**Running humanoid robot for road races**

**Who needs it and why**
- University labs and race teams enter the robot classes of road races. They want a two-legged, two-armed machine of human size that they can program themselves.
- Dealers sell it and repair it, with hand tools and ordinary metric fasteners.

**Performance**
- Runs at 3 m/s on tarmac. Allow for landings at three times its own weight on one leg.
- Runs for 1 hour at an average of 600 W.
- Carries 2 kg at the end of each arm.

**Size, mass and supply**
- 50 kg ready to race.
- Under 2.0 m tall standing, and under 650 mm wide with hanging arms, to pass doors and fit a van.
- 57.6 V nominal, and under 75 V DC when fully charged.
- Batteries come out at the roadside within ten minutes.

**Must carry**
- A lidar of 65 x 65 x 60 mm, with four M3 threads on a 54 mm square.
- A depth camera of 90 x 25 x 25 mm, with two M3 threads 45 mm apart.
- Two satellite antennas of 106 mm diameter, with open sky above them.
- Two computers of 117 x 112 x 37 mm, one for motion and one for the customer's software.

**Environment and safety**
- Dry, dusty roads, 5 to 35 °C.
- It will fall. A fall from standing should cost only cheap parts that are quickly replaced.
- A handler must be able to stop it by radio and lift it with a hoist.

**Volume and cost**
- 100 robots a year.
- Works cost of at most US$40,000 each, which leaves room for the dealer's margin. Tooling is to be recovered within the first year.

# The design

**What a landing asks of the joints**

At 50 kg, three times body weight is 50 × 9.81 × 3 = 1,472 N on one foot. With thigh and shin of 400 mm and the knee bent 60°, the knee lies 400 × sin 30° = 200 mm off the line from hip to ankle. It must hold 294 N m.

Speed comes from the swing. If the knee bends 75° and straightens again in 0.4 s, it averages 6.5 rad/s and peaks near 10. The thigh's swing of 103° in 0.35 s peaks near 8 rad/s.

**Where the knee's motor goes**

| Choice | Alternative | Why it loses |
|---|---|---|
| Knee drive at the hip, with a rod to the shin | Drive at the knee | About 2.2 kg at 0.4 m adds 0.35 kg m² to the thigh. At 73 rad/s² that costs the hip 26 N m, nearly half its lasting torque |
| Planetary reducers, 8.5 to 27:1 | Strain wave gear, 100:1 | 10 rad/s at the knee needs 9,500 rpm, and each landing must drive the motor back through 100:1 |
| Two plain stages in the knee | The hip's stepped planets | Tooth roots are overloaded, as worked below |
| Frame milled from solid | Die-cast limbs | A die at an assumed $30,000 adds $300 to each first-year robot, for one piece |

The hip pitch and knee drives stand in line, inboard of the thigh. This puts the thigh's middle plane 203 mm from the robot's centre.

**Four drives for nineteen axes**

The cost limit rules out a special drive for each joint. Four sizes cover all nineteen, and a dealer can change a drive whole.

| Axis | Needed, N m | Drive, peak / lasting |
|---|---|---|
| Waist | set by the swinging legs; to be tested | Hip, 220 / 55 |
| Hip yaw | 136, at friction 0.8 and 115.5 mm | Hip |
| Hip roll | 170, from 1,472 N at 115.5 mm | Hip |
| Hip pitch | 147, foot 100 mm ahead | Hip |
| Knee | 294 | Knee, 360 / 90 |
| Ankle | set by where the foot is loaded | Middle, 59 / 20 |
| Shoulder pitch, roll | about 19, arm level | Middle, 75 / 25 |
| Shoulder yaw, elbow | 5.9 from the hand load, plus the forearm | Small, 18 / 6 |

Hip and knee share a 14 N m motor. The hip's 17.9:1 gives 250 N m before losses, and the knee's 27:1 gives 378. Both drives are 107 mm across their bodies and 74 mm long; the knee's output stands 2 mm further out. Hips may turn at 23 rad/s and knees at 14.

Crossed roller bearings carry each output. A landing tilts the hip pitch bearing with 1,472 × 0.1135 = 167 N m, and one 8 mm row takes load in every direction.

**Getting 360 N m through small teeth**

The hip's three stepped planets have 12-tooth pinions of module 0.8, with a 12 mm face. At 360 N m each would meet the ring gear with 3.9 kN. By 4.2 F/(b m) that is about 1,700 MPa at the root, where case-hardened steel lasts at about 900.

The knee therefore has two plain stages in one 78-tooth ring gear of module 1: 7.5 × 3.6 = 27. Four planets with 11 mm faces share the second stage. Each mesh carries 1.67 kN, or about 640 MPa by the same rule. These planets bend both ways, which lowers the 900 to about 630, so their life at peak is to be worked out.

**The rod in the thigh**

Crank and lever are both 35 mm, so the knee turns exactly as its drive does. The landing pulls the rod with 294 / 0.035 = 8.4 kN.

Bending a straight knee at full torque pushes it instead, and the effective lever is then only 19 mm: 18.9 kN. A plain 7075 bar 13 mm wide and 12 mm thick would buckle in its plane of swing at 9.6 kN (π²EI/L²). The rod therefore swells to 22 mm over its middle 100 mm.

**Thigh, shin and foot**

Thigh and shin are pairs of 7075 shells, screwed and dowelled on their middle plane, so a cutter reaches every pocket and a dealer can open the leg. The ankle drive sits high on the shin, with a rod inside. The foot is a milled beam on separate heel and toe pads.

**Torso and head**

A 6061 frame is closed by 3 mm chest and back plates. Two packs with 16 cells in series, 57.6 V nominal and 67.2 V full, slide out behind a chest cover held by six screws.

The lidar hangs dome down through the floor of the head cap, and looks out through the open face frame. The antennas stand over the shoulders, outside the head's width.

**Materials and processes at 100 a year**

| Pieces | Material | Process, and what it asks |
|---|---|---|
| Drive housings, caps, carriers | 7075-T6 | Turned, then milled; bores that widen toward an open end |
| Leg shells, pelvis, hip brackets, feet | 7075-T6 | Milled; open pockets, rounded inner corners |
| Torso frame, arm drive shells | 6061-T6 | Milled |
| Chest and back plates, battery floor, rack | 5052-H32 | Laser-cut; flat outlines |
| Suns and planets | 16MnCr5 | Hobbed, case-hardened, ground; run-out for the hob |
| Ring gears | 16MnCr5; small one 42CrMo4 | Turned, broached straight through |
| Cranks, ankle rods, pivot shafts | 42CrMo4 | Turned or milled |
| Head, arm covers, bumper, antenna stands | PA12 | Printed, no moulds |
| Soles, arm tips | EPDM | Moulded in simple tools |

Motors, bearings, screws, packs, computers, sensors, stop receiver, pump and radiator are bought.

**Power, data and heat**

Each pack has a 30 A fuse on the power board. One cable per limb carries drive power and RS-485 from drive to drive, and each knee has its own. The ankle's cable passes through the hollow hip pitch and knee drives.

The radio stop has a receiver of its own, outside the metal torso on the left side panel. It holds the power board's drive switch closed, and opens it on a stop, a lost signal or a dead supply. Once opened, the switch stays open until the isolator plug is pulled and put back, so a returning signal can't start the legs under a handler's hands. If the signal passed through the front computer, a hung program could keep the drives live. There are no brakes, so each driver board has switches that close without supply and short its motor's windings. The legs then fold against the motors' drag instead of dropping freely.

Each knee drive sits between a cup and the thigh, where little air passes. A pumped loop cools both through bonded blocks, with a radiator on the back.

**Assembly and service**

Each drive is built and closed on the bench. The torso goes together round its base and waist drive. The pelvis follows, then legs from the hips outward, arms, head and packs. Foam pads peel off for replacement.

**Check against the brief**

- Height: met. 70 + 400 + 400 + 174 + 739 = 1,783 mm.
- Width: met. About 540 mm over the elbow pads.
- Mass: missed. The pieces add up to an estimated 57.5 kg.
- Landings: to be tested. At that mass they ask 338 N m of a knee bent 60°, and reach its 360 N m at 64°. The model's stride bends it 73° or more before push-off, which would ask at least 403 N m: it must land straighter.
- 3 m/s: to be tested. Hip and knee speeds suffice on paper; the ankle's doesn't. Its 50° push-off in an eighth of a 0.7 s stride takes 10 rad/s, and its drive gives 9, so gait or ratio must change.
- One hour: 864 Wh / 600 W = 1.4 h on paper; to be tested.
- Voltage: met, 67.2 V when full.
- 2 kg a hand: met for short lifts, with the load bolted to the wrist's M6 thread once the ball tip is off; missed for long holds. A level forearm needs more than the elbow's lasting 6 N m.
- Pack change: to be tested.
- Sensors and computers: met for their mounting. The depth camera's view is missed: its 8 mm slot starts only 0.5 mm below the camera's middle and hides the road near the robot, so the head cap needs a lower, taller one.
- Antennas: met straight above; the head stands 167 mm higher and hides part of the sky to one side.
- Heat and dust: to be tested. The output bearings of the knee and small drives are unsealed and need seals. Half-sine landings of 338 N m over 26% of each stride heat a knee like a steady 122 N m, above its lasting 90; cooling or drive must be improved.
- Falls: missed backward, where the radiator lands first and has no pad; forward, to be tested. 57.5 kg falling 1 m brings 564 J; stopping in the chest's 50 mm of foam means at least 11 kN, and in the 25 mm at hip and elbow twice that. The chest cover's 2.5 mm PA12 can't bear it and needs ribs to the frame; sideways falls are to be worked out.
- Radio stop and hoist: met for the hoist, with two M8 eyes rated 140 kg each, and for the stop, which needs neither computer; the radio's reach is to be tested. There are no brakes, so the robot sinks when stopped. How slowly, and whether it tips, is to be tested.
- Dealer repair: met for whole drives, which come off with hexagon keys, though at hip pitch and knee the ankle's cable must first lose its plug, and the knee's hoses their spring clips; pressed and bonded parts inside them need a bench.
- 100 a year: met by processes without large tooling.
- Cost: not costed, nor is the tooling's recovery in the first year; quotes are needed for both. Shared drives, milling and printing serve it.

Open points and trade-offs:
- The knee reaches 360 N m only if its gears pass 95%. At 90% it gives 340, so this must be measured.
- At 15° past straight, full knee torque would load the rod to 33 kN, close to its estimated buckling load of 36 kN. The controller must therefore allow at most 180 N m past straight, to keep the rod under 17 kN; the model doesn't have this limit yet.
- The hip's tooth flanks exceed their lasting limit at peak, so peaks must be short. By the rule above its pinion roots reach 1,050 MPa, past the 900: it needs wider or coarser teeth, or a lower peak. The middle drive's reach 970 MPa at 75 N m and need the same.
- At three times body weight the ankle can hold the load only 35 mm from its axis. On the toe pad, from 120 mm ahead, it holds only 492 N, less than the robot's weight. The ankle needs a stronger drive, or the gait a flat foot.
- The coolant hoses have slack for running, but come off for moves through the full waist and hip range.

To be done next. None of this is in the model that follows yet. 1 and 2 hold up its release, and so do the other misses, changes and sums left open above and the test of how a stopped robot sinks:

1. Backward fall: a foam-faced guard must stand out behind the radiator, let its air through and rest on the torso's 6061 frame, since the rack would press the back plate into the packs. Its foam is to be worked out from the 564 J, and its bracing from the sideways push of a robot that slides as it lands.
2. Mass: 7.5 kg, and the guard's own weight, must come out of the drives and the milled frame. What each can lose and still bear a landing is to be worked out.
3. Hand load: must a level forearm hold 2 kg for long? That is for the buyer to say; if so, elbow and shoulder yaw need a stronger drive, which adds mass.

design.py (build123d, millimetres) builds the pieces and their assembly, and ends with product, the parts list, where each made piece names the folder of its shop programs. Its other words: bodies: what moves as one, the first standing still; joins: how the copies of a body hold; joints: a tree, each at 0 in the pose drawn; loops: pins that close a linkage; couples: gears, screws, belts and cables; cables: drawn only; order: each copy with the way it comes from, and how far; show: about six seconds of the product at work; yearly: how many are made in a year; spec: the ratings, loads, sizes and flows of such a product; drives: what moves each axis; tools: tool points with their payload; balances: it walks, flies, swims or balances; tolerances: datums, sizes and fits that matter, by piece. Part 1 of 4:

FILE: design.py
"""Each link is drawn in its own frame (x forward, y left, z up, origin on its joint), for the left side.
Each drive is drawn about z, with its output face at z = 0 and its body below."""

import functools
import math
from types import SimpleNamespace as Sizes

from build123d import *


# ---------------------------------------------------------------- skeleton
HIP_OUT, HIP_DOWN, HIP_AHEAD, THIGH_OUT = 87.5, 174, 39.5, 115.5
THIGH, SHIN, SOLE = 400, 400, 70
SHOULDER, SHOULDER_TILT = (5.5, 155, 430), 25
ROLL_OUT, ROLL_DOWN, YAW_DOWN = 56.5, 16.5, 134
ELBOW_AHEAD, ELBOW_DOWN, FOREARM, FOREARM_DROP = 18.5, 198, 300, 16

LEAN, PELVIS_HEIGHT, WAIST = 15, 884.7, 7
STRIDE = {  # left, right
    "hip yaw": (9, -4), "hip roll": (-13.5, -1), "hip pitch": (-91, 12), "knee": (77.5, 40), "ankle": (-22, 1),
    "shoulder pitch": (30.5, -56), "shoulder roll": (15, 29.5), "shoulder yaw": (0, -23.5), "elbow": (-15, -26)}
AXES = {  # range, peak torque in N m, speed in rad/s
    "waist": (-135, 135, 220, 23), "hip yaw": (-25, 25, 220, 23), "hip roll": (-25, 25, 220, 23), "hip pitch": (-180, 145, 220, 23),
    "knee": (-15, 117, 360, 14), "ankle": (-50, 30, 59, 9), "shoulder pitch": (-164, 164, 75, 9), "shoulder roll": (-19, 178, 75, 9),
    "shoulder yaw": (-74, 255, 18, 20), "elbow": (-72, 150, 18, 20)}

# ---------------------------------------------------------------- fits and screws
GAP, PLAY, PILOT, PRESS, BOND, LEAD_IN = 0.5, 0.03, 0.2, 0.03, 0.05, 0.5
CUP_PRESS, BEARING_PRESS, PIN_PRESS, HUB_PLAY, DOWEL_PLAY = 0.04, 0.02, 0.02, 0.1, 0.06
BACKLASH, PINION_SHIFT = 0.06, 0.4
METRIC = {  # pitch, clearance hole, cap head, counterbore, hexagon key
    2: (0.4, 2.4, 3.8, 4.3, 1.5), 2.5: (0.45, 2.9, 4.5, 5, 2), 3: (0.5, 3.4, 5.5, 6, 2.5), 4: (0.7, 4.5, 7, 7.5, 3),
    5: (0.8, 5.5, 8.5, 9, 4), 6: (1, 6.6, 10, 10.5, 5), 8: (1.25, 9, 13, 14, 6)}
SUNK_HEAD, BUTTON_HEAD, BUTTON_HIGH = 2.24, 1.9, 0.55  # times the thread: ISO 10642, ISO 7380
TAPPING, TAPPING_PILOT, TAPPING_LENGTH = 2.9, 2.3, 13


# ---------------------------------------------------------------- drives
def one_carrier(d):
    """The gearing's levels where one set of planets, stepped or plain, runs between sun and ring."""
    d.flange = d.race[1] - 1
    d.teeth = (d.flange - GAP, d.flange - GAP - d.width)
    d.post = d.teeth[1] - GAP
    d.pinion_teeth = (d.teeth[0], d.post + PLANET_FLOAT)  # their ends meet the rear needle cup, and keep the wheel off the windings
    d.planets, d.start, d.orbit = PLANETS, 0, d.module * (d.ring - d.pinion) / 2
    d.plate = d.post - d.needle[2]
    d.wheel = (d.plate - GAP, d.plate - GAP - d.wheel_width) if d.stepped else (d.teeth[0], d.post - 1)
    d.cup_seat = d.needle[1] - CUP_PRESS
    d.ring_pin_level = (d.teeth[0] + d.race[1] - d.ring_flange) / 2
    d.ratio = 1 + d.planet / d.sun * d.ring / d.pinion


def shift_sum(module, teeth, distance):
    """The profile shift that puts a pair at a centre distance; teeth is their sum or, inside a ring, their difference."""
    cut = math.radians(20)
    working = math.acos(module * teeth / 2 * math.cos(cut) / distance)
    return round((math.tan(working) - working - math.tan(cut) + cut) * teeth / (2 * math.tan(cut)), 2)


def two_carriers(d):
    """The gearing's levels where two plain stages run in one ring gear: the first stage's carrier turns the second's sun."""
    first, second = d.stages
    for stage in d.stages:
        stage.shift = d.shift - shift_sum(d.module, d.ring - stage.planet, stage.orbit)
        stage.sun_shift = shift_sum(d.module, stage.sun + stage.planet, stage.orbit) - stage.shift
        stage.cup_seat, stage.ratio = stage.needle[1] - stage.press, 1 + d.ring / stage.sun
    d.flange = d.race[1]
    second.floor = d.flange + second.sink  # the planets' pockets break through the bearing's shoulder
    d.teeth = second.teeth = (d.flange - GAP, d.flange - GAP - second.width)
    d.post = d.teeth[1] - GAP
    d.plate = d.post - second.cheek
    first.disc = (d.plate - GAP, d.plate - GAP - first.cheek)
    d.wheel = first.teeth = (first.disc[1] - GAP, first.disc[1] - GAP - first.width)
    d.planets, d.start, d.orbit = second.planets, second.start, second.orbit
    d.first_module, d.sun, d.sun_shift = d.module, first.sun, first.sun_shift
    d.ratio = first.ratio * second.ratio


def drive(face=0, stages=(), output_count=6, **sizes):
    """A drive's sizes, with its levels worked out from the output face down."""
    d = Sizes(face=face, stages=stages, output_count=output_count, **sizes)
    d.spigot, d.seat, race = d.bearing
    d.race = (-GAP - d.lip, -GAP - d.lip - race)
    (two_carriers if stages else one_carrier)(d)
    d.core = (d.wheel[1] - GAP - END_TURNS, d.wheel[1] - GAP - END_TURNS - d.stack)
    d.end = d.core[1] - END_TURNS - 1
    d.length = d.cap - d.end
    d.disc = (d.wheel[1] - 0.7, d.wheel[1] - 0.7 - d.spline)
    d.journals = [d.disc[1] - 1 - k * d.rotor_bearing[2] for k in range(3)]
    d.board = d.end - 0.1
    d.brim = d.end - CAP_BRIM
    d.rotor_seat, d.rotor_journal = d.rotor_bearing[1] - 0.015, d.shaft + 0.008  # N7 and k5
    d.pilot, d.stator_seat = d.spigot + BEARING_PRESS, d.stator + BOND
    d.rim = d.lip + GAP - 0.1
    d.output_size = d.size if d.lip else d.name
    return d


END_TURNS, AIR_GAP, BOARD, FLANK, SPIGOT, CAP_BRIM, CORD = 2, 0.4, 1.6, 2, 2.7, 4, 1
PLANETS, PLATE_PIN_ANGLE, PLANET_FLOAT = 3, 25, 0.1
LEG = dict(
    size="Leg", od=107, bearing=(70, 86, 8), lip=2, lip_bore=81, hub=76, hollow=True, lands=(26, 11), ring_seat=87,
    stator=94, stack=21, coils=24, rotor=(80, 72), lasting=1 / 4, spline=4, shaft=8, rotor_bearing=(8, 19, 6), encoder=58,
    cap=9.5, floor=2, dome=95, tube=25, cap_screw=(3, 10, 101.5, 6), board_od=88, board_screw=(2.5, 8, 34, 3), window=(34, 33), pad=6,
    output=(6, 16, 46, 6), dowel=(6, 12, 29), mount=(5, 16, 97, 8), wall=6)
HIP = drive(  # 17.9 : 1 on a 14 N m motor gives 240 N m
    **LEG, name="Hip", stepped=True, sun=21, planet=59, sun_shift=0,
    module=0.8, pinion=12, ring=72, shift=PINION_SHIFT, width=12, needle=(8, 12, 8), hexagon=6.7, first_module=0.6, wheel_width=5,
    ring_od=70, ring_flange=8.5, ring_pin=(4, 14, 5), boss=55, pocket=30, plate_od=63, plate_screw=(4, 12, 46), plate_pin=(4, 14))
# The knee's output bears the rod's pull. Its wider bearing goes in from the front, the thigh stands in for the lip, and the output face stands proud
KNEE_FRONT = dict(bearing=(70, 90, 10), lip=0, face=2, mount=(5, 16, 98.5, 8), output_count=8, crank_bore=28)
# The knee has two plain planetary stages in the room of the hip's stepped planets; the output screws stand in pairs between the second stage's pins
FIRST_STAGE = Sizes(sun=12, planet=32, planets=3, start=0, orbit=22.65, width=8, needle=(10, 14, 8), press=CUP_PRESS, cheek=3.5, od=60, collar=13, stub=7, thinner=0.09)  # its carrier floats, so its planets have more backlash
SECOND_STAGE = Sizes(sun=30, planet=23, planets=4, start=45, orbit=27, width=11, needle=(10, 14, 10), press=BEARING_PRESS, cheek=3, room=29, sink=0.1, pin=(10, 22), washer=(10, 16, 0.3), thinner=BACKLASH / 2)  # its needles run on pins m6, so their seats are N6
KNEE = drive(  # 27 : 1 gives 363 N m
    **LEG | KNEE_FRONT, name="Knee", stepped=False, stages=(FIRST_STAGE, SECOND_STAGE), module=1, ring=78, shift=0,
    ring_flange=22, ring_pin=(4, 10, 3.1), ring_pin_level=-28.5, relief=(82, 9), boss=73.5, pocket=36, plate_screw=(3, 10, 50), plate_pin=(4, 10), plate_pin_circle=64)
SECOND_SUN = Sizes(cup=21, spline=30.5, bush=(5, 6, 3.5), flange=(10, 0.5))  # it floats on the cable tube, between the output carrier and the first sun
END_PLAY, RETAINER_ROOM = 0.2, (15, 0.8)
MIDDLE = drive(
    name="Middle", size="Middle", od=80, bearing=(50, 66, 8), lip=2, lip_bore=61, hub=56, stepped=True, hollow=False, lands=(20, 10),
    module=0.6, pinion=12, ring=72, shift=PINION_SHIFT, width=8, needle=(6, 10, 6), hexagon=5, first_module=0.5, wheel_width=4, sun=15, planet=57, sun_shift=0.2,
    ring_seat=67, ring_od=53, ring_flange=7.5, ring_pin=(3, 8, 3.5), boss=41, pocket=18, plate_od=49, plate_screw=(3, 8, 34.5), plate_pin=(3, 8),
    stator=70, stack=13, coils=12, rotor=(52, 46), lasting=1 / 3, spline=3, shaft=6, rotor_bearing=(6, 13, 5), encoder=33,
    cap=8.5, floor=1.5, dome=58, tube=16.5, cap_screw=(2.5, 8, 75.4, 4), board_od=53, board_screw=(2, 5, 24, 2), window=(28, 18), pad=4.5,
    output=(4, 12, 33, 5), dowel=(4, 8, 21), mount=(3, 12, 73.5, 6), wall=5, crank_bore=16)
SMALL = drive(
    name="Small", size="Small", od=68, bearing=(40, 51, 5), lip=1.5, lip_bore=47, hub=44, stepped=False, hollow=False, lands=(16, 10),
    module=0.5, pinion=39, ring=90, shift=-PINION_SHIFT, width=6, needle=(6, 10, 6), first_module=0.5, sun=12, planet=39, sun_shift=PINION_SHIFT,
    ring_seat=54, ring_od=54, ring_flange=7.5, ring_pin=(3, 8, 2.5),
    stator=58, stack=12, coils=12, rotor=(44, 38), lasting=1 / 3, spline=3, shaft=5, rotor_bearing=(5, 11, 5), encoder=33,
    cap=8.5, floor=1.5, dome=58, tube=16.5, cap_screw=(2.5, 8, 63.4, 4), board_od=53, board_screw=(2, 5, 24, 2), window=(28, 18), pad=4.5,
    output=(3, 10, 30, 4), dowel=(3, 8, 16), mount=(3, 10, 61, 4), wall=4)
CABLE_TUBE, SUN_BORE, TUBE_ROOM, TUBE_GUIDE = (5, 4.4), 5.4, 17, (5.15, 4)
KNEE_FLANGE, KNEE_FLANGE_THICK, KNEE_CIRCLE = 125, 5, 114.5

# ---------------------------------------------------------------- pelvis and hips
WAIST_OUTPUT, YAW_OUTPUT, ROLL_OUTPUT, PITCH_OUTPUT, KNEE_OUTPUT = 13.5, -84.5, -35.5, 8.5, -18.5  # along each axis, in the link that holds the drive
PELVIS = Sizes(lobe=61, front=50, rim=-42, top=-4, tower=80, well=(70, 54, -12), edge=6, register=24)
WAIST_STOP = Sizes(screws=(33.5, 32), thick=10, nose=8, radius=61, angle=150, pin=(10, 16))  # it meets the pins 3 degrees past the range
BUMPER = Sizes(front=80, half=84, z=(-78, -12), wall=2.5, screw_y=18, screw_z=-56)
YAW_BRACKET = Sizes(ring=59, collar=20, under=74, top=83)
HAUNCH = Sizes(thick=5, end=-14, slope=30, radius=12)  # under the yaw bracket's plate, where the leg's load turns the corner
CRADLE = Sizes(ring=61, band=22, foot=12, neck=26)
COUPLING = Sizes(floor=(6.5, 12), bore=30)
SADDLE = Sizes(wide=34, high=13, z=(-48, -29), passage=7)  # the coolant block on each knee drive

# ---------------------------------------------------------------- thigh, shin, foot
THIGH_SIDE = [(0, 0, 58), (-81, -105, -70), (-511, -255, -500), (0, -THIGH, 30), (30, -388, 23)]  # circles that the outline runs round
THIGH_WIDTH = [(70, 24), (-62, 24), (-125, 18), (-280, 18), (-345, 28), (-440, 28)]  # z, half width
THIGH_SHELL = Sizes(edge=7, wall=3.5, floor=15, head=54.5, head_floor=20, screw_room=55.5, fork=18.5, fork_top=-345, front_end=-392, boss=4.5, grip=10)
KNEE_STOP = Sizes(past=2.5, front=-4, end=-375, web=[(-11.8, -335, 4.5), (-30, -362, 8), (-9, -362, 8)])  # a wedge in the fork, which the shin meets past each end of its range
THIGH_SCREWS = [(53.5, 0), (0, 53.5), (-38, 38), (-53.5, 0), (51.5, -75), (50.5, -150), (49.5, -225), (48.5, -295), (48, -335), (-5.5, -125), (-5.5, -200), (-5.7, -270), (-11.8, -335)]
THIGH_DOWELS = [(51, -112), (-8, -303)]
THIGH_PORT, THIGH_CABLE, THIGH_CLIPS = (8, -311), 10.5, [(10, -92), (12, -240)]  # the way of the ankle's cable through the thigh
KNEE_CRANK, KNEE_LEVER_ANGLE, KNEE_PIN = 35, 57, 16  # crank and lever are equal, so the knee turns as its drive does
KNEE_ROD = Sizes(length=THIGH, eye=13, shank=13, belly=22, parallel=100, thick=12, bearing=(KNEE_PIN, 18, 12), press=0)  # its bores are H7, for bushes to ISO 3547
ROD_WAY = Sizes(corners=[(-2.5, -118), (-2.5, -342), (44.9, -342), (48, -118)], half=7)  # the thigh's screw bosses are cut back where the rod's belly swings
KNEE_PIVOT = Sizes(bearing=(15, 26, 12), outer=9, ball=22, inner=18, head=24, head_thick=1.5, pilot=(10, 4), screw=(5, 16), lip=23, boss=18.5)
ANKLE_DRIVE, ANKLE_OUTPUT, POD, POD_ROOM = (-40, -112), 14.5, 44.5, 41
ANKLE_CRANK, ANKLE_PIN = 25, 8
ANKLE_ROD = Sizes(length=math.hypot(ANKLE_DRIVE[0], SHIN + ANKLE_DRIVE[1]), eye=8.5, shank=7.5, belly=9, parallel=0, thick=8, bearing=(ANKLE_PIN, 12, 8), press=BEARING_PRESS)  # its bores are N6
ANKLE_PIVOT = Sizes(bearing=(12, 22, 10), outer=7, ball=18, inner=12.5, head=15, head_thick=1.5, pilot=(9, 2.5), screw=(4, 12), lip=19, boss=14.9)
SHIN_FOOT_END = [(-12, -382, 12), (0, -SHIN, 16), (14, -384, 12)]
SHIN_WIDTH = [(60, 17.5), (-300, 17.5), (-365, 21), (-430, 21)]
SHIN_SHELL = Sizes(knee=21, back=-21, edge=5, wall=3, floor=14.5, slot=6.5, slot_bottom=-14, fork=12.5, back_end=-370, front_end=-350, boss=4.2, grip=10)
CALF_HOLLOW = (-46.5, -181.5, -25)  # where the ankle drive's pod runs into the shin
SHIN_ROOM = [(-18, -28), (-20.5, -380), (23, -380), (28, -28)]
SHIN_SCREWS = [(26, -52), (-16.3, -50), (24, -205), (22.7, -285), (-17.8, -250), (-18.4, -345)]
SHIN_DOWELS = [(24.5, -165), (-18.1, -300)]
COVER_SCREWS = [(23.5, -94), (23.2, -122)]
COVER = Sizes(thick=3.5, tab=29, tail=(-68, -21.3, -196))
FOOT_SIDE = [(-102, -40, 0), (-34, -40, 0), (44, -36, 300), (120, -44, 0), (174, -44, 0), (174, -25, 6), (48, 1, 40), (29, 10, 9), (-7, 16, 13), (-32, -1, 20), (-102, -33, 3)]
FOOT = Sizes(half=17, lug=12, web=3, slot=(8.5, 52, -11), mouth=(3, 8.5))
FOOT_POCKETS = [[(-100, -36.5, 3.2), (-34, -36.5), (14, -34, 3.2), (14, -21, 3.2), (-12, -21, 8), (-30, -4.5, 6)], [(24, -33.5, 3.2), (56, -33.5), (120, -40.5), (169, -40.5, 3.2), (169, -27.5, 3.2), (56, -4.5, 6), (40, -17, 8), (24, -19, 3.2)]]
HEEL_PAD, TOE_PAD = (-104, -34, -40, 21), (120, 178, -44, 19)  # from x, to x, seat, half width
PAD = 25  # foam sheet

# ---------------------------------------------------------------- torso
TORSO = Sizes(front=67, side=94, bottom=8, seam=78, top=470, skin=3, inner=81, corner=8)
BASE = Sizes(top=98, wall=8, floor=18, side_floor=11, screws_y=(-55, 55), screws_z=88)
SIDE = Sizes(top=362, skin=2.5, rib=11, screws_z=(112, 200, 345), fan_z=327, bays=((84, 196), (204, 284), (292, 360)))
FAN_DEPTH = 15
BATTERY = Sizes(size=(127, 80.5, 181.5), floor=3, plug=(-46, 44), dock=(24, 30, 14), pole=(4, 8, 10.5))
DECK = Sizes(z=(283, 291), screws_y=(-50, 50), post=6)
POWER_BOARD = Sizes(x=(-28, 58), half=62, holes=[(-23, -57), (-23, 57), (53, -57), (53, 0), (53, 57)], pad=(0, 28, -58, -23))
XT60_PITCH, XT60_HOLE = 7.2, 4.5
POWER_OUTLETS = {
    "left battery": (-17, 44), "right battery": (-17, -44), "isolator": (-9.8, 0), "left leg": (12, 30), "right leg": (12, 42), "waist": (12, 53),
    "left arm": (40, 42), "right arm": (40, 30), "front computer": (48, -26), "rear computer": (48, -34), "left fan": (33, -41), "right fan": (42.5, -41),
    "pump": (52, -41), "back pack": (33, -48.5), "lidar": (42.5, -48.5), "stop": (27, 54)}
COMPUTER = Sizes(size=(37, 117, 112), z=392, holes=95)
IMU = Sizes(at=(-46, 0), size=(24, 36, 13), holes=28)
TOP_PLATE = Sizes(thick=10, half=104, screws_y=(-70, 0, 70), eyes=(-45, 55), port=(-18, 0, 22))
SEAT = Sizes(nose=44.5, block=(-50, -22), half=45, screws=(-36, 28))
WINGS = [(94, 345, 20), (130, 365, 10), (158, 378, 6), (115, 470, 8)]  # the shoulders' outline on chest and back
WINDOW = (81.5, 100, 283)  # half width, sill, head
CHEST_COVER = Sizes(half=80, z=(138, 388), proud=9, box=(50, 268, 110), wall=2.5, screws=[(y, z) for y in (-68, 68) for z in (305, 372)], ears=150)
RACK = Sizes(y=62, thick=8, back=-168, bar=10, levels=(104, 200, 423), radiator_z=(230, 395))
RADIATOR = Sizes(x=(-196, -162), z=(190, 430), fan=(92, 25))
RADIATOR_PORTS = [(sum(RADIATOR.x) / 2, y, RADIATOR.z[0] - 14) for y in (-30, 30)]
BARB = 5.5  # on pump, radiator and nipples, for hose of 4 mm bore
BACK_PORT, WAIST_PORT = (314, 34), 19  # height and diameter of the cables' way out of the torso, half width of the waist plug's
RECEIVER = Sizes(x=(-128, -74), z=(412, 498), screws_x=(-118, -88))
PUMP, ISOLATOR = (-14, 150), (-62, 146)  # x and z on the right side
STOP_RECEIVER = Sizes(at=(44, 320), size=(26, 16, 44), screws=16, gland=8)  # x and z on the left side, in front of the fan
ANTENNA = Sizes(y=158, z=544, od=106, foot=(84, 14), screws=18)
NECK = Sizes(x=(30, 54), foot=83, top=566, roll=(40, 579, 32, 130))
NECK_CAMERA = Sizes(x=(16, 58), half=46, top=532, screws=25)
FACE_RING = [  # x, y, z, width and depth of the strut, from the chin up
    (102, 0, 545, 15, 22), (100, 24, 552, 14, 21), (95, 42, 575, 13, 19), (90, 52, 605, 12, 17), (87, 56, 635, 12, 19), (84, 55, 657, 14, 32), (80, 52, 671, 16, 52)]
CAP_ROWS = [(673, -43, 118, 65), (688, -39, 115, 64), (704, -30, 106, 59), (719, -15, 92, 49), (730, 4, 74, 34), (737, 23, 55, 16), (739, 35, 43, 4)]  # z, from x, to x, half width
HEAD = Sizes(rim=(668, 673), wall=2.5, full=2.8, lidar=(29, 680), camera=84, cable=(50, 45), screws=[(-31.5, 0), (36, 54.5), (36, -54.5), (107.5, 0)])

# ---------------------------------------------------------------- arms
ARM_ROLL_OUTPUT, ELBOW_OUTPUT = 29, 21.5
PITCH_LINK = Sizes(ring=44.5, collar=3, foot=(6, 30))
HOOD = Sizes(radius=53, front=19, back=-50, neck=24, slot=14)
STRAP = Sizes(x=(40, 47), half=22, screws=[(y, z) for y in (-14, 14) for z in (-108, -128)])
YAW_CUP = Sizes(ring=42, top=-100)
YAW_STOP = Sizes(radius=38, pin=(4, 10), nose=5)  # it meets the pin 5 degrees past the range
ARM_FLANGE = Sizes(disc=(4.5, 7.5), od=56, stub=(40, 36, 32), screws=(14, 26))
UPPER_ARM = Sizes(top=(-28, 28, 28, 22), joint=-138, low=(-25, 22, 25, 8), barrel=38, screws=[(-2, -88), (-14, -158)])  # sections: from, to, half width, corner
ARM_PORT = (-126, -116)  # where the elbow's cable enters the upper arm
FOREARM_SHELL = Sizes(cheek=35, joint=72, root=(-42, 11, 32, 6), middle=(-40, 8, 24, 19), wrist=(-37, 5, 21, 17), taper=165, end=277, fork=25.7, crotch=48, screws=(62, 165))
FOREARM_POCKETS = [(68, 110, 22, 22), (68, 110, 18, 25.5), (68, 160, 20, 11.5), (68, 160, 16.5, 16.5), (68, 160, 11, 20.5), (170, 231, 18.5, 10), (170, 231, 15, 15), (170, 231, 10, 18.5)]  # from, to, half width, depth
WRIST = Sizes(start=244, side=20, screw=254)
TIP = Sizes(radius=30, ring=18, holes=8, hole=8, sleeve=(6.2, 8, 12), washer=(6.4, 12, 1.6))


# ================================================================ sketches and features
ORIGIN = Location()
PLANES = {"x": Location(Plane.YZ), "y": Location(Plane.XZ), "z": ORIGIN}
UP, DOWN, AHEAD, BEHIND, LEFT, RIGHT = (0, 0, 1), (0, 0, -1), (1, 0, 0), (-1, 0, 0), (0, 1, 0), (0, -1, 0)


def facing(point, z_dir, x_dir=None):
    return Location(Plane(origin=point, x_dir=x_dir, z_dir=z_dir))


def polar(radius, angle):
    return radius * math.cos(math.radians(angle)), radius * math.sin(math.radians(angle))


def bolt_circle(diameter, count, z=0, flip=False):
    """Places on a circle, half a step off the x axis."""
    return [Pos(*polar(diameter / 2, (k + 0.5) * 360 / count), z) * Rot(180 * flip, 0, 0) for k in range(count)]


def joined_arcs(arcs):
    """A face bounded by arcs (start, middle, end) or points, with straight lines between them."""
    edges = []
    for arc, after in zip(arcs, arcs[1:] + arcs[:1]):
        if len(arc) == 3:
            edges.append(Edge.make_three_point_arc(*arc))
        if (Vector(arc[-1]) - Vector(after[0])).length > 1e-6:
            edges.append(Edge.make_line(arc[-1], after[0]))
    face = Face(Wire(edges))
    return face if face.normal_at().Z > 0 else -face


def outline(*corners):
    """A polygon of corners (x, y) or (x, y, radius)."""
    arcs = []
    for before, corner, after in zip(corners[-1:] + corners[:-1], corners, corners[1:] + corners[:1]):
        p, radius = Vector(corner[:2]), corner[2] if len(corner) > 2 else 0
        a, b = ((Vector(q[:2]) - p).normalized() for q in (before, after))
        half = math.radians(a.get_angle(b)) / 2
        leg, rise = radius / math.tan(half), radius / math.sin(half) - radius
        arcs.append((p + a * leg, p + (a + b).normalized() * rise, p + b * leg) if radius else (p,))
    return joined_arcs(arcs)


def contour(*circles):
    """The outline that runs anticlockwise round circles (x, y, radius), like a belt; a negative radius is a hollow."""
    leaving = [math.degrees(math.atan2(b[1] - a[1], b[0] - a[0]) - math.acos((a[2] - b[2]) / math.dist(a[:2], b[:2]))) for a, b in zip(circles, circles[1:] + circles[:1])]
    arcs = []
    for (x, y, r), start, end in zip(circles, leaving[-1:] + leaving[:-1], leaving):
        sweep = (end - start) % 360 if r > 0 else -((start - end) % 360)
        arcs.append(tuple(Vector(x, y) + polar(r, start + sweep * k / 2) for k in range(3)))
    return joined_arcs(arcs)


def rectangle(x0, x1, y0, y1, radius=0):
    return outline((x0, y0, radius), (x1, y0, radius), (x1, y1, radius), (x0, y1, radius))


def disc(radius, x=0, y=0):
    return Pos(x, y) * Face(Wire.make_circle(radius))


def both_sides(corners):
    """The corners of one half, and their mirror images."""
    return [*corners, *[(-c[0], *c[1:]) for c in corners[::-1]]]


def blended(base, *, plus=(), minus=(), radius=0):
    """A sketch with others added and taken away, and the corners that this leaves rounded."""
    with BuildSketch() as sketch:
        add([base, *plus])
        if minus:
            add(list(minus), mode=Mode.SUBTRACT)
        if radius:
            ends = [(edge.position_at(t), edge.tangent_at(t)) for edge in sketch.edges() for t in (0, 1)]
            ways = lambda v: [way for point, way in ends if (point - v.center()).length < 1e-4]
            fillet([v for v in sketch.vertices() if ways(v)[0].cross(ways(v)[-1]).length > 0.05], radius)
    return sketch.sketch


def slab(sketch, axis, a, b, mode=Mode.ADD, at=ORIGIN):
    """Extrudes a sketch from a to b along an axis: drawn as (y, z) for x, (x, z) for y, (x, y) for z."""
    a, b = sorted((-a, -b) if axis == "y" else (a, b))
    frame = at * PLANES[axis] * Pos(0, 0, a)
    return extrude([frame * face for face in sketch.faces()], b - a, dir=Plane(frame).z_dir, mode=mode)


def pocket(sketch, axis, a, b, at=ORIGIN):
    slab(sketch, axis, a, b, Mode.SUBTRACT, at)


def section(points):
    """Radius and z round a turned section, from points (diameter, z) or (diameter, z, chamfer)."""
    corners = [Vector(p[0] / 2, p[1]) for p in points]
    out = []
    for before, p, after, point in zip(corners[-1:] + corners[:-1], corners, corners[1:] + corners[:1], points):
        out += [p + (q - p).normalized() * point[2] for q in (before, after)] if len(point) > 2 else [p]
    return [(p.X, p.Y) for p in out]


def turned(points, places=(ORIGIN,), mode=Mode.ADD):
    """Revolves a section about z, at each place."""
    solid = Solid.revolve(PLANES["y"] * outline(*section(points)), 360, Axis.Z)
    add([place * solid for place in places], mode=mode)


def ring(bore, od, z0, z1, edge=0):
    """The section of a ring or, with no bore, of a pin."""
    broken = (edge,) if edge else ()
    return [(bore, z0), (od, z0, *broken), (od, z1, *broken), (bore, z1)]


def holes(places, diameter, z0, z1):
    turned(ring(0, diameter, z0, z1), places, Mode.SUBTRACT)


def screws(kind, m, length, grip, places):
    """A set of like screws. Each place is where the head bears, with z out of the work; grip is what the screw passes before its thread."""
    return Sizes(kind=kind, m=m, length=length, grip=grip, places=list(places))


def moved(s, frame):
    return screws(s.kind, s.m, s.length, s.grip, [frame * place for place in s.places])


def clearance(s, counterbore=0):
    """The holes that a set of screws passes."""
    _, hole, _, wide, _ = METRIC.get(s.m, METRIC[3])
    head = SUNK_HEAD * s.m + 0.1
    top = [(hole, (hole - head) / 2), (head, 0), (0, 0)] if s.kind == "sunk" else [(hole, 0), (wide, 0), (wide, counterbore), (0, counterbore)] if counterbore else [(hole, 0), (0, 0)]
    turned([(0, -s.grip), (hole, -s.grip), *top], s.places, Mode.SUBTRACT)


def tapped(s, through=0):
    """The holes that it screws into: through so much metal, or blind, with room for the tap's lead and the chips."""
    if through:
        return holes(s.places, s.m, -s.grip - through, -s.grip)
    pitch = METRIC[s.m][0]
    lead = 1.5 * pitch + 0.25
    thread = -s.length - lead
    turned([(0, -s.grip), (s.m, -s.grip), (s.m, thread), (s.m - pitch, thread), (s.m - pitch, thread - lead), (0, thread - lead)], s.places, Mode.SUBTRACT)


def flanks(module, teeth, shift, tip, root, thicker):
    """Involute teeth at 20 degrees, the first on +x: for each flank its three points, and a single one for its foot if the root lies inside the base circle."""
    pitch = module * teeth / 2
    base, low, high = pitch * math.cos(math.radians(20)), pitch + module * (shift - root), pitch + module * (shift + tip)
    involute = lambda r: math.sqrt(max(r / base, 1) ** 2 - 1) - math.acos(min(base / r, 1))
    half = lambda r: math.degrees((module * (math.pi / 2 + 2 * shift * math.tan(math.radians(20))) + thicker) / (2 * pitch) + involute(pitch) - involute(r))
    start = max(base, low)
    radii = (start, (start + high) / 2, high)
    return [tuple(polar(r, k * 360 / teeth + side * half(r)) for r in part[::-side]) for k in range(teeth) for side in (-1, 1)
            for part in ([(low,), radii] if start > low + 0.05 else [radii])[::-side]]


def gear(module, teeth, shift=0, thinner=BACKLASH / 2):
    return flanks(module, teeth, shift, 1, 1.25, -thinner)


def internal_gear(module, teeth, shift):
    return flanks(module, teeth, shift, 1.25, 1, BACKLASH / 2)


def tip_diameter(module, teeth, shift):
    return module * (teeth + 2 + 2 * shift)


def hexagon(flats):
    return outline(*[polar(flats / math.sqrt(3), 60 * k) for k in range(6)])


def handed(make, side):
    """The left piece as drawn, or its mirror image for the right side."""
    if side > 0:
        return make()
    with BuildPart() as right:
        add(mirror(make(), Plane.XZ, mode=Mode.PRIVATE))
    return right.part


# ================================================================ drives
def mount_screws(d):
    m, length, circle, count = d.mount
    return screws("sunk", m, length, d.wall, bolt_circle(circle, count, d.wall - GAP))


def output_screws(d):
    m, length, circle, grip = d.output
    return screws("cap", m, length, grip - d.face, bolt_circle(circle, d.output_count, grip))


def cap_screws(d):
    m, length, circle, count = d.cap_screw
    return screws("cap", m, length, CAP_BRIM, bolt_circle(circle, count, d.brim, flip=True))


def plate_screws(d):
    m, length, circle = d.plate_screw
    grip = d.needle[2] - m - 0.2
    return screws("cap", m, length, grip, bolt_circle(circle, PLANETS, d.post - grip, flip=True))


def board_screws(d):
    m, length, circle, count = d.board_screw
    return screws("cap", m, length, BOARD, bolt_circle(circle, count, d.board))


def planet_angles(d):
    return [d.start + k * 360 / d.planets for k in range(d.planets)]


def planet_places(d):
    return [Rot(0, 0, angle) * Pos(d.orbit, 0, 0) for angle in planet_angles(d)]


def plate_pin_places(d):
    """A pin beside each of the plate's screws, half in the carrier's post: the pins take the planets' thrust."""
    return [Rot(0, 0, PLATE_PIN_ANGLE) * place for place in bolt_circle(d.plate_screw[2], PLANETS, d.post)]


def ring_pin_places(d):
    """The four pins that key the ring gear to its housing: z points out, from the gear's rim."""
    return [Rot(0, 0, 90 * k) * facing((d.ring_seat / 2, 0, d.ring_pin_level), AHEAD) for k in range(4)]


def dowel_place(d):
    return Pos(-d.dowel[2], 0, d.face)


COUPLING_SCREWS = screws("cap", 4, 12, KNEE_FLANGE_THICK, bolt_circle(KNEE_CIRCLE, 8, KNEE.end + KNEE_FLANGE_THICK))


def seat(d, at, depth):
    """Where a link holds a drive: a pilot bore down to the housing's face, the way for the next link's hub, and the screws."""
    bore = d.od + PILOT
    mouth = -GAP - depth
    clamp = [(d.lip_bore, -GAP), (d.lip_bore, 0), (d.hub + 1, 0), (d.hub + 1, d.wall - GAP)]  # it holds the bearing's outer ring in, and is a gap seal round the hub
    floor = [(d.hub + 2, -GAP), (d.hub + 2, d.wall - GAP)] if d.lip else clamp
    turned([(0, mouth), (bore + 2 * LEAD_IN, mouth), (bore, mouth + LEAD_IN), (bore, -GAP), *floor, (0, d.wall - GAP)], [at], Mode.SUBTRACT)
    clearance(moved(mount_screws(d), at))


def hub_section(d, height, play=HUB_PLAY):
    return [(0, d.face), (d.pilot + play, d.face), (d.pilot + play, -d.rim, 0.3), (d.hub, -d.rim), (d.hub, height), (0, height)]


def hub_holes(d, at, top):
    """A link's hub sits on the output's spigot; a dowel clocks it and a ring of screws holds it."""
    s = output_screws(d)
    clearance(moved(s, at), max(top - d.face - s.grip, 0))
    holes([at * dowel_place(d)], d.dowel[0] + 0.1, 0, d.dowel[1] / 2 + GAP)


def hub(d, at, height, top, play=HUB_PLAY):
    turned(hub_section(d, height, play), [at])
    hub_holes(d, at, top)


def housing_section(d):
    front, back = -d.lands[0], d.end + d.lands[1]
    waist, gland, ring_end = d.od - 2 * FLANK, d.stator + 1.6 * CORD, d.race[1] - d.ring_flange
    rear = [(waist, back), (d.od, back), (d.od, d.end, LEAD_IN)]
    if d is KNEE:
        rear[2:] = [(d.od, d.end + KNEE_FLANGE_THICK), (KNEE_FLANGE, d.end + KNEE_FLANGE_THICK, LEAD_IN), (KNEE_FLANGE, d.end, LEAD_IN)]
    bore = d.seat - BEARING_PRESS
    mouth = (d.lip_bore, -GAP) if d.lip else (bore, -GAP, 0.3)
    race = [(d.ring_seat, d.race[1] + 0.3), (bore, d.race[1] + 0.3, 0.3), (bore, d.race[0]), (d.lip_bore, d.race[0])] if d.lip else [(d.ring_seat, d.race[1]), (bore, d.race[1])]
    return [mouth, (d.od, -GAP, LEAD_IN), (d.od, front), (waist, front), *rear,
            (gland, d.end, 0.2), (gland, d.end + 1.35 * CORD), (d.stator_seat, d.end + 1.35 * CORD, 0.2), (d.stator_seat, d.core[0]), (d.stator - 1.5, d.core[0]), (d.stator - 1.5, ring_end),
            (d.ring_seat, ring_end, 0.4), *race]


def housing(d):
    with BuildPart() as part:
        turned(housing_section(d))
        tapped(mount_screws(d))
        if d is KNEE:
            clearance(COUPLING_SCREWS)
        tapped(cap_screws(d))
        holes(ring_pin_places(d), d.ring_pin[0] - PIN_PRESS, -1, d.od / 2)
    return part.part


def cap_section(d):
    back, bearing, nose = -d.length, d.rotor_seat, d.end + SPIGOT
    shoulder = TUBE_ROOM if d.hollow else d.rotor_bearing[1] - 2
    centre = [(shoulder, back)] if d.hollow else [(shoulder, d.journals[2] - 2), (0, d.journals[2] - 2), (0, back)]
    return [(bearing, d.journals[0], 0.3), (bearing, d.journals[2]), (shoulder, d.journals[2]), *centre, (d.dome, back, 1), (d.dome, d.brim), (d.od, d.brim, LEAD_IN), (d.od, d.end, LEAD_IN),
            (d.stator_seat - PLAY, d.end), (d.stator_seat - PLAY, nose, 0.3), (d.tube, nose), (d.tube, d.journals[0])]


def notch(d):
    wide, start = d.window
    return rectangle(start, d.od, -wide / 2, wide / 2, 3.5)


def rear_cap(d):
    """It carries the rotor's bearings and the driver board; the cable's plug shuts its notch."""
    posts = board_screws(d)
    lobes = [(p.position.X, p.position.Y, posts.m + 0.8) for p in posts.places]
    shelf = contour(*lobes) if len(lobes) > 2 else contour(lobes[0], (0, 0, d.tube / 2 + 0.3), lobes[1], (0, 0.01, d.tube / 2 + 0.3))
    room = disc(d.board_od / 2 + GAP)
    with BuildPart() as part:
        turned(cap_section(d))
        pocket(room - disc(d.tube / 2), "z", d.board - BOARD, d.end + SPIGOT)
        pocket(disc(d.stator / 2 - 2.5) - disc(d.tube / 2), "z", d.end, d.end + SPIGOT)
        pocket(room - shelf - disc(d.tube / 2), "z", d.floor - d.length, d.board - BOARD)
        pocket(notch(d), "z", -d.length, d.board - BOARD)
        clearance(cap_screws(d))
        tapped(posts, through=d.cap)
    return part.part


def carrier_section(d):
    centre = CABLE_TUBE[0] + BOND if d.hollow else 0
    back = [(d.boss, d.flange), (d.boss, d.post), (d.pocket, d.post, 0.3), (d.pocket, d.race[1] + 4), (centre, d.race[1] + 4)] if d.stepped else [(0, d.flange)]
    return [(centre, d.face), (d.pilot, d.face, LEAD_IN), (d.pilot, d.race[1]), (d.spigot + 3.5, d.race[1]), (d.spigot + 3.5, d.flange), *back]


def carrier(d):
    """The output flange and the planets' carrier in one."""
    with BuildPart() as part:
        turned(carrier_section(d))
        if d.stepped:
            for place in planet_places(d):
                room = tip_diameter(d.module, d.pinion, d.shift) / 2 + 1
                pocket(contour((0, 0, room), (d.boss / 2, 0, room)), "z", d.post, d.flange, place)
            holes(planet_places(d), d.cup_seat, d.flange, d.flange + d.needle[2])
            tapped(plate_screws(d))
            holes(plate_pin_places(d), d.plate_pin[0] - PIN_PRESS, 0, d.plate_pin[1] / 2)
            tapped(output_screws(d))
        else:
            holes(planet_places(d), d.needle[0], d.flange, 0)
            tapped(output_screws(d), through=-d.flange)
        holes([dowel_place(d)], d.dowel[0] - PIN_PRESS, -d.dowel[1] / 2, 0)
    return part.part


def plate_section(d):
    return [(d.pocket - 6, d.plate), (d.plate_od, d.plate, LEAD_IN), (d.plate_od, d.post), (d.pocket - PLAY, d.post), (d.pocket - PLAY, d.post + 2, 0.4), (d.pocket - 6, d.post + 2)]


def carrier_plate(d):
    with BuildPart() as part:
        turned(plate_section(d))
        holes(planet_places(d), d.cup_seat, d.plate, d.post)
        clearance(plate_screws(d), d.needle[2])
        holes(plate_pin_places(d), d.plate_pin[0] + PLAY, -d.needle[2], 0)
    return part.part


def ring_bore(d):
    return d.module * (d.ring - 2 + 2 * d.shift)


def ring_section(d, bore):
    od, flange = d.ring_seat + PRESS, d.race[1] - d.ring_flange
    back = [(od, flange), (d.ring_od, flange), (d.ring_od, d.teeth[1])] if d.ring_od < d.ring_seat else [(od, d.teeth[1])]
    return [(d.lip_bore, d.race[1]), (od, d.race[1], 0.4), *back, (bore, d.teeth[1]), (bore, d.teeth[0]), (d.lip_bore, d.teeth[0])]


def ring_gear(d):
    """Its collar shuts the output bearing's outer ring in."""
    with BuildPart() as part:
        turned(ring_section(d, ring_bore(d) - 1))
        pocket(joined_arcs(internal_gear(d.module, d.ring, d.shift)), "z", *d.teeth)
        holes(ring_pin_places(d), d.ring_pin[0] + (-PIN_PRESS if d.stepped else 0.1), -d.ring_pin[2], 1)
    return part.part


def pinion_section(d, body):
    journal, front, (start, end) = d.needle[0] - PLAY, d.teeth[0] + d.needle[2], d.pinion_teeth
    return [(0, front), (journal, front, 0.4), (journal, start), (body, start), (body, end), (journal, end), (journal, d.wheel[1], 0.8), (0, d.wheel[1])]


def planet_pinion(d):
    """The small half of a stepped planet, cut on its shaft; the wheel is pressed on its hexagon, with a tooth of each in line."""
    with BuildPart() as part:
        turned(pinion_section(d, d.needle[0]))
        slab(joined_arcs(gear(d.module, d.pinion, d.shift)), "z", *d.pinion_teeth)
        pocket(disc(d.needle[0]) - hexagon(d.hexagon + PIN_PRESS), "z", *d.wheel)
    return part.part


def planet_wheel(d):
    with BuildPart() as part:
        slab(joined_arcs(gear(d.first_module, d.planet, -d.sun_shift)), "z", *d.wheel)
        pocket(hexagon(d.hexagon), "z", *d.wheel)
    return part.part


def make_small_planet():
    d = SMALL
    with BuildPart() as part:
        slab(joined_arcs(gear(d.module, d.planet, d.shift)), "z", *d.teeth)
        holes([ORIGIN], d.cup_seat, *d.teeth)
    return part.part


def planet_pin_section(d=SMALL):
    shank, journal, head = d.needle[0] + PRESS, d.needle[0] - PLAY, d.teeth[1] - 0.2
    return [(0, -1), (shank, -1, 0.4), (shank, d.flange), (journal, d.flange), (journal, head), (d.needle[1] + 1, head), (d.needle[1] + 1, d.wheel[1], 0.3), (0, d.wheel[1])]


def make_small_planet_pin():
    with BuildPart() as part:
        turned(planet_pin_section())
    return part.part


def journal_section(d):
    """It is thinner than the teeth's root, so the hob runs out over it."""
    return [(d.rotor_journal, d.disc[1]), (d.rotor_journal, d.journals[2] - GAP, 0.3)]


def sun_section(d, body):
    bore = SUN_BORE * d.hollow
    return [(bore, d.wheel[0]), (body, d.wheel[0]), (body, d.disc[1]), *journal_section(d), (bore, d.journals[2] - GAP)]


def sun_shaft(d):
    """The rotor's shaft. The sun's teeth run on as the spline that the rotor hub sits on."""
    with BuildPart() as part:
        slab(joined_arcs(gear(d.first_module, d.sun, d.sun_shift)), "z", d.wheel[0], d.disc[1])
        turned([(0, d.disc[1]), *journal_section(d), (0, d.journals[2] - GAP)])
        if d.hollow:
            holes([ORIGIN], SUN_BORE, -d.length, 0)
    return part.part


def spline(d):
    return flanks(d.first_module, d.sun, d.sun_shift, 1.15, 1.1, 0.08)


def rotor_section(d, bore):
    seat_od, top = d.rotor[1] - BOND, d.disc[0]
    return [(bore, top), (seat_od + 2, top), (seat_od + 2, d.core[0] + GAP), (seat_od, d.core[0] + GAP), (seat_od, d.core[1], 0.3), (seat_od - 3.5, d.core[1]), (seat_od - 3.5, d.disc[1]), (bore, d.disc[1])]


def rotor_hub(d):
    with BuildPart() as part:
        turned(rotor_section(d, d.shaft - 1))
        pocket(joined_arcs(spline(d)), "z", *d.disc)
        if d.stages:  # the planets' retainers run in this groove
            pocket(disc(FIRST_STAGE.orbit + RETAINER_ROOM[0] / 2) - disc(FIRST_STAGE.orbit - RETAINER_ROOM[0] / 2), "z", d.disc[0], retainer_groove_floor())
        else:
            holes(bolt_circle(0.6 * d.rotor[1], 6), int(0.19 * d.rotor[1]) + 0.5, *d.disc)
    return part.part


def post_places(circle, z, flip=False):
    """A place on each of the knee carrier's posts, midway between two planets."""
    return [Rot(0, 0, KNEE.start) * place for place in bolt_circle(circle, KNEE.planets, z, flip)]


def post_screws():
    m, length, circle = KNEE.plate_screw
    return screws("sunk", m, length, SECOND_STAGE.cheek, post_places(circle, KNEE.plate, flip=True))


def post_pin_places():
    return post_places(KNEE.plate_pin_circle, KNEE.plate)


def retainer_screws():
    """The first stage's planets are kept on their stubs as the ankle's rod is on its crank."""
    s = crank_screw(0, ANKLE_ROD, 0)
    head = Pos(0, 0, FIRST_STAGE.teeth[1] - END_PLAY - s.grip) * Rot(180, 0, 0)
    return screws(s.kind, s.m, s.length, s.grip, [place * head for place in planet_places(FIRST_STAGE)])


def retainer_groove_floor():
    return retainer_screws().places[0].position.Z - RETAINER_ROOM[1]


def knee_carrier_section(d=KNEE):
    centre = CABLE_TUBE[0] + BOND
    return [(centre, d.face), (d.pilot, d.face, LEAD_IN), (d.pilot, d.flange), (d.boss, d.flange), (d.boss, d.post), (centre, d.post, 0.3)]


def make_knee_carrier():
    """The output flange, with four posts for the plate and a stub that the second sun's bush bears on. The posts are the bearing's shoulder."""
    d, stage = KNEE, SECOND_STAGE
    with BuildPart() as part:
        turned(knee_carrier_section())
        pocket(disc(d.pocket / 2) - disc(SECOND_SUN.flange[0] / 2), "z", d.post, stage.floor)
        for place in planet_places(stage):
            pocket(contour((0, 0, stage.room / 2), (d.boss / 2, 0, stage.room / 2)), "z", d.post, stage.floor, place)
        holes(planet_places(stage), stage.pin[0] - PIN_PRESS, d.flange, d.plate + stage.pin[1])
        holes(post_pin_places(), d.plate_pin[0] - PIN_PRESS, 0, d.plate_pin[1])
        tapped(post_screws())
        tapped(output_screws(d), through=d.face - d.flange)
        holes([dowel_place(d)], d.dowel[0] - PIN_PRESS, -d.dowel[1] / 2, 0)
    return part.part


def knee_plate_section(d=KNEE):
    return [(d.pocket, d.plate), (d.boss, d.plate, LEAD_IN), (d.boss, d.post), (d.pocket, d.post)]


def make_knee_carrier_plate():
    """It carries the far ends of the planets' pins, and its dowels pass their thrust to the posts."""
    d, stage = KNEE, SECOND_STAGE
    with BuildPart() as part:
        turned(knee_plate_section())
        holes(planet_places(stage), stage.pin[0] + PLAY, d.plate, d.post)
        holes(post_pin_places(), d.plate_pin[0] + PLAY, 0, stage.cheek)
        clearance(post_screws())
    return part.part


def knee_ring_section(bore, d=KNEE):
    od, (relief, wide) = d.ring_seat + PRESS, d.relief
    groove = [(bore, d.post - wide), (relief, d.post - wide), (relief, d.post), (bore, d.post)]
    return [(d.lip_bore, d.race[1]), (od, d.race[1], 0.4), (od, d.wheel[1]), (bore, d.wheel[1]), *groove, (bore, d.teeth[0]), (d.lip_bore, d.teeth[0])]


def make_knee_ring_gear():
    """One broach cuts the teeth of both stages. Its pins stand in the groove between them, clear of the roots."""
    d = KNEE
    with BuildPart() as part:
        turned(knee_ring_section(ring_bore(d) - 1))
        pocket(joined_arcs(internal_gear(d.module, d.ring, d.shift)), "z", d.teeth[0], d.wheel[1])
        holes(ring_pin_places(d), d.ring_pin[0] - PIN_PRESS, -d.ring_pin[2], 1)
    return part.part


def knee_planet(stage):
    with BuildPart() as part:
        slab(joined_arcs(gear(KNEE.module, stage.planet, stage.shift, stage.thinner)), "z", *stage.teeth)
        holes([ORIGIN], stage.cup_seat, *stage.teeth)
    return part.part


def second_sun_web():
    """A bush's flange lies on each side of it."""
    flange = SECOND_SUN.flange[1]
    return KNEE.post - END_PLAY - flange, KNEE.wheel[0] + END_PLAY + flange


def second_sun_section(bore):
    s, stage, (floor, end) = SECOND_SUN, SECOND_STAGE, second_sun_web()
    tip, shoulder = tip_diameter(KNEE.module, stage.sun, stage.sun_shift), FIRST_STAGE.disc[0]
    return [(s.cup, stage.teeth[0]), (tip, stage.teeth[0]), (tip, shoulder), (s.spline, shoulder), (s.spline, end, 0.3), (bore, end), (bore, floor), (s.cup, floor, 0.8)]


def make_knee_second_sun():
    """Its teeth run on, topped, as the spline that the first carrier sits on."""
    stage = SECOND_STAGE
    with BuildPart() as part:
        turned(second_sun_section(SECOND_SUN.bush[1] - PIN_PRESS))
        slab(joined_arcs(flanks(KNEE.module, stage.sun, stage.sun_shift, 1.1, 1.25, -BACKLASH / 2)), "z", 0, KNEE.wheel[0], Mode.INTERSECT)
    return part.part


def second_spline():
    """The first carrier's spline, which centres on the ground tops of the sun's teeth."""
    stage, top = SECOND_STAGE, (SECOND_SUN.spline + BOND) / 2
    sides = flanks(KNEE.module, stage.sun, stage.sun_shift, top / KNEE.module - stage.sun / 2 - stage.sun_shift, 1.1, 0.08)
    teeth = zip(sides[::4], sides[1::4], sides[2::4], sides[3::4])
    return [arc for k, (foot, rise, fall, heel) in enumerate(teeth) for arc in (foot, rise, (rise[-1], polar(top, k * 360 / stage.sun), fall[0]), fall, heel)]


def race_section(bore, stage=FIRST_STAGE):
    return ring(bore, stage.needle[0] - PLAY, stage.teeth[1] - END_PLAY, stage.teeth[0] + END_PLAY, 0.3)


def make_knee_planet_race():
    """The hard sleeve that a first-stage planet's needles run on. The retainer clamps it against its stub's collar."""
    with BuildPart() as part:
        turned(race_section(FIRST_STAGE.stub))
    return part.part

def stub_section(stage=FIRST_STAGE):
    stub, collar, end = stage.stub - PLAY, stage.teeth[0] + END_PLAY, stage.teeth[1]
    return [(0, stage.disc[1]), (stage.collar, stage.disc[1]), (stage.collar, collar), (stub, collar), (stub, end, 0.4), (0, end)]


def make_knee_first_carrier():
    """A disc with the stubs for the first stage's three planets in one piece."""
    stage = FIRST_STAGE
    with BuildPart() as part:
        turned(ring(0, stage.od, *stage.disc))
        turned(stub_section(), planet_places(stage))
        pocket(joined_arcs(second_spline()), "z", *stage.disc)
        tapped(retainer_screws())
    return part.part


def make_cable_tube():
    with BuildPart() as part:
        turned(ring(CABLE_TUBE[1], CABLE_TUBE[0], 0, -HIP.length))
    return part.part


def guide_section():
    bore, length = TUBE_GUIDE
    return ring(bore, TUBE_ROOM + CUP_PRESS, -HIP.length, length - HIP.length, 0.3)


def make_tube_guide():
    """It shuts the cap's bore, and keeps the cable tube clear of the sun shaft."""
    with BuildPart() as part:
        turned(guide_section())
    return part.part


def driver_board(d):
    with BuildPart() as part:
        slab(disc(d.board_od / 2) - disc(d.tube / 2 + GAP), "z", 0, BOARD)
        holes([Pos(p.position.X, -p.position.Y) for p in board_screws(d).places], d.board_screw[0] + 0.2, 0, BOARD)
    return part.part


def thermal_pad(d):
    """It takes the power stage's heat to the rear cap."""
    reach = d.board_od
    sector = outline((0, 0), polar(reach, 102), polar(reach, 150), polar(reach, 210), polar(reach, 258))
    with BuildPart() as part:
        slab(blended((disc(d.board_od / 2 - 1) - disc(0.31 * d.board_od)) & sector, radius=2), "z", 0, d.pad)
    return part.part


def make_leg_thermal_pad(): return thermal_pad(HIP)
def make_arm_thermal_pad(): return thermal_pad(SMALL)
def make_hip_housing(): return housing(HIP)
def make_knee_housing(): return housing(KNEE)
def make_middle_housing(): return housing(MIDDLE)
def make_small_housing(): return housing(SMALL)
def make_leg_rear_cap(): return rear_cap(HIP)
def make_middle_rear_cap(): return rear_cap(MIDDLE)
def make_small_rear_cap(): return rear_cap(SMALL)
def make_leg_carrier(): return carrier(HIP)
def make_middle_carrier(): return carrier(MIDDLE)
def make_small_carrier(): return carrier(SMALL)
def make_leg_carrier_plate(): return carrier_plate(HIP)
def make_middle_carrier_plate(): return carrier_plate(MIDDLE)
def make_leg_ring_gear(): return ring_gear(HIP)
def make_middle_ring_gear(): return ring_gear(MIDDLE)
def make_small_ring_gear(): return ring_gear(SMALL)
def make_leg_planet_pinion(): return planet_pinion(HIP)
def make_middle_planet_pinion(): return planet_pinion(MIDDLE)
def make_hip_planet_wheel(): return planet_wheel(HIP)
def make_knee_planet_wheel(): return knee_planet(FIRST_STAGE)
def make_knee_second_planet(): return knee_planet(SECOND_STAGE)
def make_middle_planet_wheel(): return planet_wheel(MIDDLE)
def make_hip_sun_shaft(): return sun_shaft(HIP)
def make_knee_sun_shaft(): return sun_shaft(KNEE)
def make_middle_sun_shaft(): return sun_shaft(MIDDLE)
def make_small_sun_shaft(): return sun_shaft(SMALL)
def make_hip_rotor_hub(): return rotor_hub(HIP)
def make_knee_rotor_hub(): return rotor_hub(KNEE)
def make_middle_rotor_hub(): return rotor_hub(MIDDLE)
def make_small_rotor_hub(): return rotor_hub(SMALL)
def make_leg_driver_board(): return driver_board(HIP)
def make_arm_driver_board(): return driver_board(SMALL)


# ================================================================ pelvis and hips
# Where each drive's housing sits in the link that holds it, and its output in the link that it turns; s is 1 on the left, -1 on the right.
WAIST_HOUSING, WAIST_HUB = facing((0, 0, WAIST_OUTPUT), DOWN, BEHIND), facing((0, 0, WAIST_OUTPUT), DOWN, LEFT)
YAW_HUB, ROLL_HOUSING = facing((0, 0, YAW_OUTPUT + HIP_DOWN), DOWN, AHEAD), facing((ROLL_OUTPUT, 0, 0), AHEAD, UP)
ROLL_HUB, PITCH_HOUSING = facing((ROLL_OUTPUT - HIP_AHEAD, 0, 0), AHEAD, LEFT), facing((0, PITCH_OUTPUT, 0), LEFT, UP)
KNEE_IN_COUPLING = Pos(0, 0, THIGH_OUT - PITCH_OUTPUT + KNEE_OUTPUT)
BUMPER_SCREWS = screws("cap", 4, 12, 4, [facing((PELVIS.front + 4, s * BUMPER.screw_y, BUMPER.screw_z), AHEAD) for s in (1, -1)])
WAIST_STOP_FIX = screws("sunk", 6, 20, WAIST_STOP.thick, [Pos(WAIST_STOP.screws[0], s * WAIST_STOP.screws[1], PELVIS.top + WAIST_STOP.thick) for s in (1, -1)])


def yaw_housing(s):
    return facing((0, s * HIP_OUT, YAW_OUTPUT), DOWN, BEHIND)


def knee_housing(s):
    return facing((0, s * KNEE_OUTPUT, 0), (0, s, 0), DOWN)


def ankle_housing(s):
    return facing((ANKLE_DRIVE[0], s * ANKLE_OUTPUT, ANKLE_DRIVE[1]), (0, -s, 0), UP)


def pelvis_plan(margin=0):
    lobes = [disc(PELVIS.lobe + margin, 0, s * HIP_OUT) for s in (1, -1)]
    return blended(rectangle(-PELVIS.front, PELVIS.front, -HIP_OUT, HIP_OUT), plus=lobes, radius=20)


def make_pelvis():
    """Two cups for the yaw drives, and between them the hollow tower that the waist drive stands on."""
    p, bottom = PELVIS, YAW_OUTPUT + GAP - HIP.wall
    long, wide, ceiling = p.well
    ways_in = [disc(HIP.od / 2 + 1, 0, s * HIP_OUT) for s in (1, -1)]
    with BuildPart() as part:
        slab(pelvis_plan(), "z", bottom, p.rim)
        fillet(part.edges().group_by(Axis.Z)[0] + part.edges().group_by(Axis.Z)[-1], p.edge)
        slab(blended(rectangle(*[way * p.tower / 2 for way in (-1, 1, -1, 1)]), minus=ways_in, radius=3), "z", p.rim, p.top)
        hub(HIP, WAIST_HUB, WAIST_OUTPUT - p.top, WAIST_OUTPUT - ceiling)
        for s, way_in in zip((1, -1), ways_in):
            pocket(way_in, "z", p.top, WAIST_OUTPUT)
            pocket(rectangle(-p.front, p.front, s * p.register, s * p.tower), "z", WAIST_OUTPUT, WAIST_OUTPUT + HIP.rim)
        pocket(rectangle(-long / 2, long / 2, -wide / 2, wide / 2, 11), "z", bottom, ceiling)
        for s in (1, -1):
            seat(HIP, yaw_housing(s), p.rim - YAW_OUTPUT - GAP)
        tapped(BUMPER_SCREWS, through=p.front - long / 2 + 4)
        tapped(WAIST_STOP_FIX)
    return part.part


def make_waist_stop():
    """Its nose meets two pins under the torso before the cables wind up."""
    w, (x, y) = WAIST_STOP, WAIST_STOP.screws
    ears = contour((x, -y, 8.5), (x + 8, -y / 2, 8), (x + 8, y / 2, 8), (x, y, 8.5))
    with BuildPart() as part:
        slab(blended(ears, plus=[rectangle(x, w.radius + 5, -w.nose, w.nose)], radius=4.2) - disc(HIP.hub / 2 + PILOT), "z", PELVIS.top, PELVIS.top + w.thick)
        clearance(WAIST_STOP_FIX)
    return part.part


def make_pelvis_bumper():
    b = BUMPER

    def shell(wall):
        rows = [(PELVIS.front - wall, 0, 0), (b.front - 14, 0, 0), (b.front - 4, 6, 5), (b.front - wall, 16, 14)]
        faces = []
        for x, side, high in rows:
            y, z0, z1 = b.half - side - wall, b.z[0] + high + wall, b.z[1] - high - wall
            faces.append(PLANES["x"] * Pos(0, 0, x - (wall / 2 if x == b.front - 4 else 0)) * outline(*both_sides([(y - 8, z0, 6), (y, z0 + 12, 8), (y - 4, (z0 + z1) / 2 + 4, 10), (y - 26, z1, 10)])))
        return faces

    with BuildPart() as part:
        loft(shell(0), ruled=True)
        loft(shell(b.wall), ruled=True, mode=Mode.SUBTRACT)
        turned(ring(0, 13, -BUMPER_SCREWS.grip, b.front - PELVIS.front - BUMPER_SCREWS.grip - 1), BUMPER_SCREWS.places)
        clearance(BUMPER_SCREWS, b.front)
        pocket(pelvis_plan(0.5), "z", *b.z)
    return part.part


def make_hip_yaw_bracket():
    """It hangs from the yaw drive and holds the roll drive behind the hip."""
    b, h, face, half = YAW_BRACKET, HAUNCH, ROLL_OUTPUT - GAP, HIP.hub / 2
    wall, low, toe = face + HIP.wall, b.under - h.thick, h.end + h.thick / math.tan(math.radians(h.slope))
    haunch = outline((face, b.top), (face, low - h.radius), (wall, low - h.radius), (wall, low, h.radius), (h.end, low, h.radius), (toe, b.under, h.radius), (0, b.under), (0, b.top))
    with BuildPart() as part:
        slab(blended(disc(b.ring), plus=[rectangle(-half, half, 0, b.top + 40)], radius=14) & rectangle(-b.ring, b.ring, -b.ring, b.top), "x", face - b.collar, face + HIP.wall)
        slab(rectangle(face, 0, -half, half) + disc(half), "z", b.under, b.top)
        slab(haunch, "y", -half, half)
        hub(HIP, YAW_HUB, YAW_HUB.position.Z - b.top, YAW_HUB.position.Z - low + h.radius)
        seat(HIP, ROLL_HOUSING, b.collar)
    return part.part


def make_hip_cradle():
    """The black band round the pitch drive, with its foot on the roll drive."""
    c, face = CRADLE, PITCH_OUTPUT - GAP
    foot = ROLL_HUB.position.X + c.foot
    with BuildPart() as part:
        notches = [disc(4.2, foot + 4.2, way * (c.neck + 4.2)) for way in (1, -1)]
        slab(disc(c.ring) + rectangle(foot, -c.ring + 8, -c.neck - 4.2, c.neck + 4.2) - notches, "y", face - c.band, face + HIP.wall)
        hub(HIP, ROLL_HUB, c.foot, c.foot + 2 * c.ring + 2)
        seat(HIP, PITCH_HOUSING, c.band)
    return part.part


def coupling_section():
    low, high = COUPLING.floor
    rim = KNEE_IN_COUPLING.position.Z + KNEE.end
    return [(COUPLING.bore, 0), *hub_section(HIP, low)[1:-1], (KNEE_FLANGE, low, 1.5), (KNEE_FLANGE, rim, LEAD_IN), (KNEE.od + PILOT, rim, LEAD_IN), (KNEE.od + PILOT, high), (COUPLING.bore, high)]
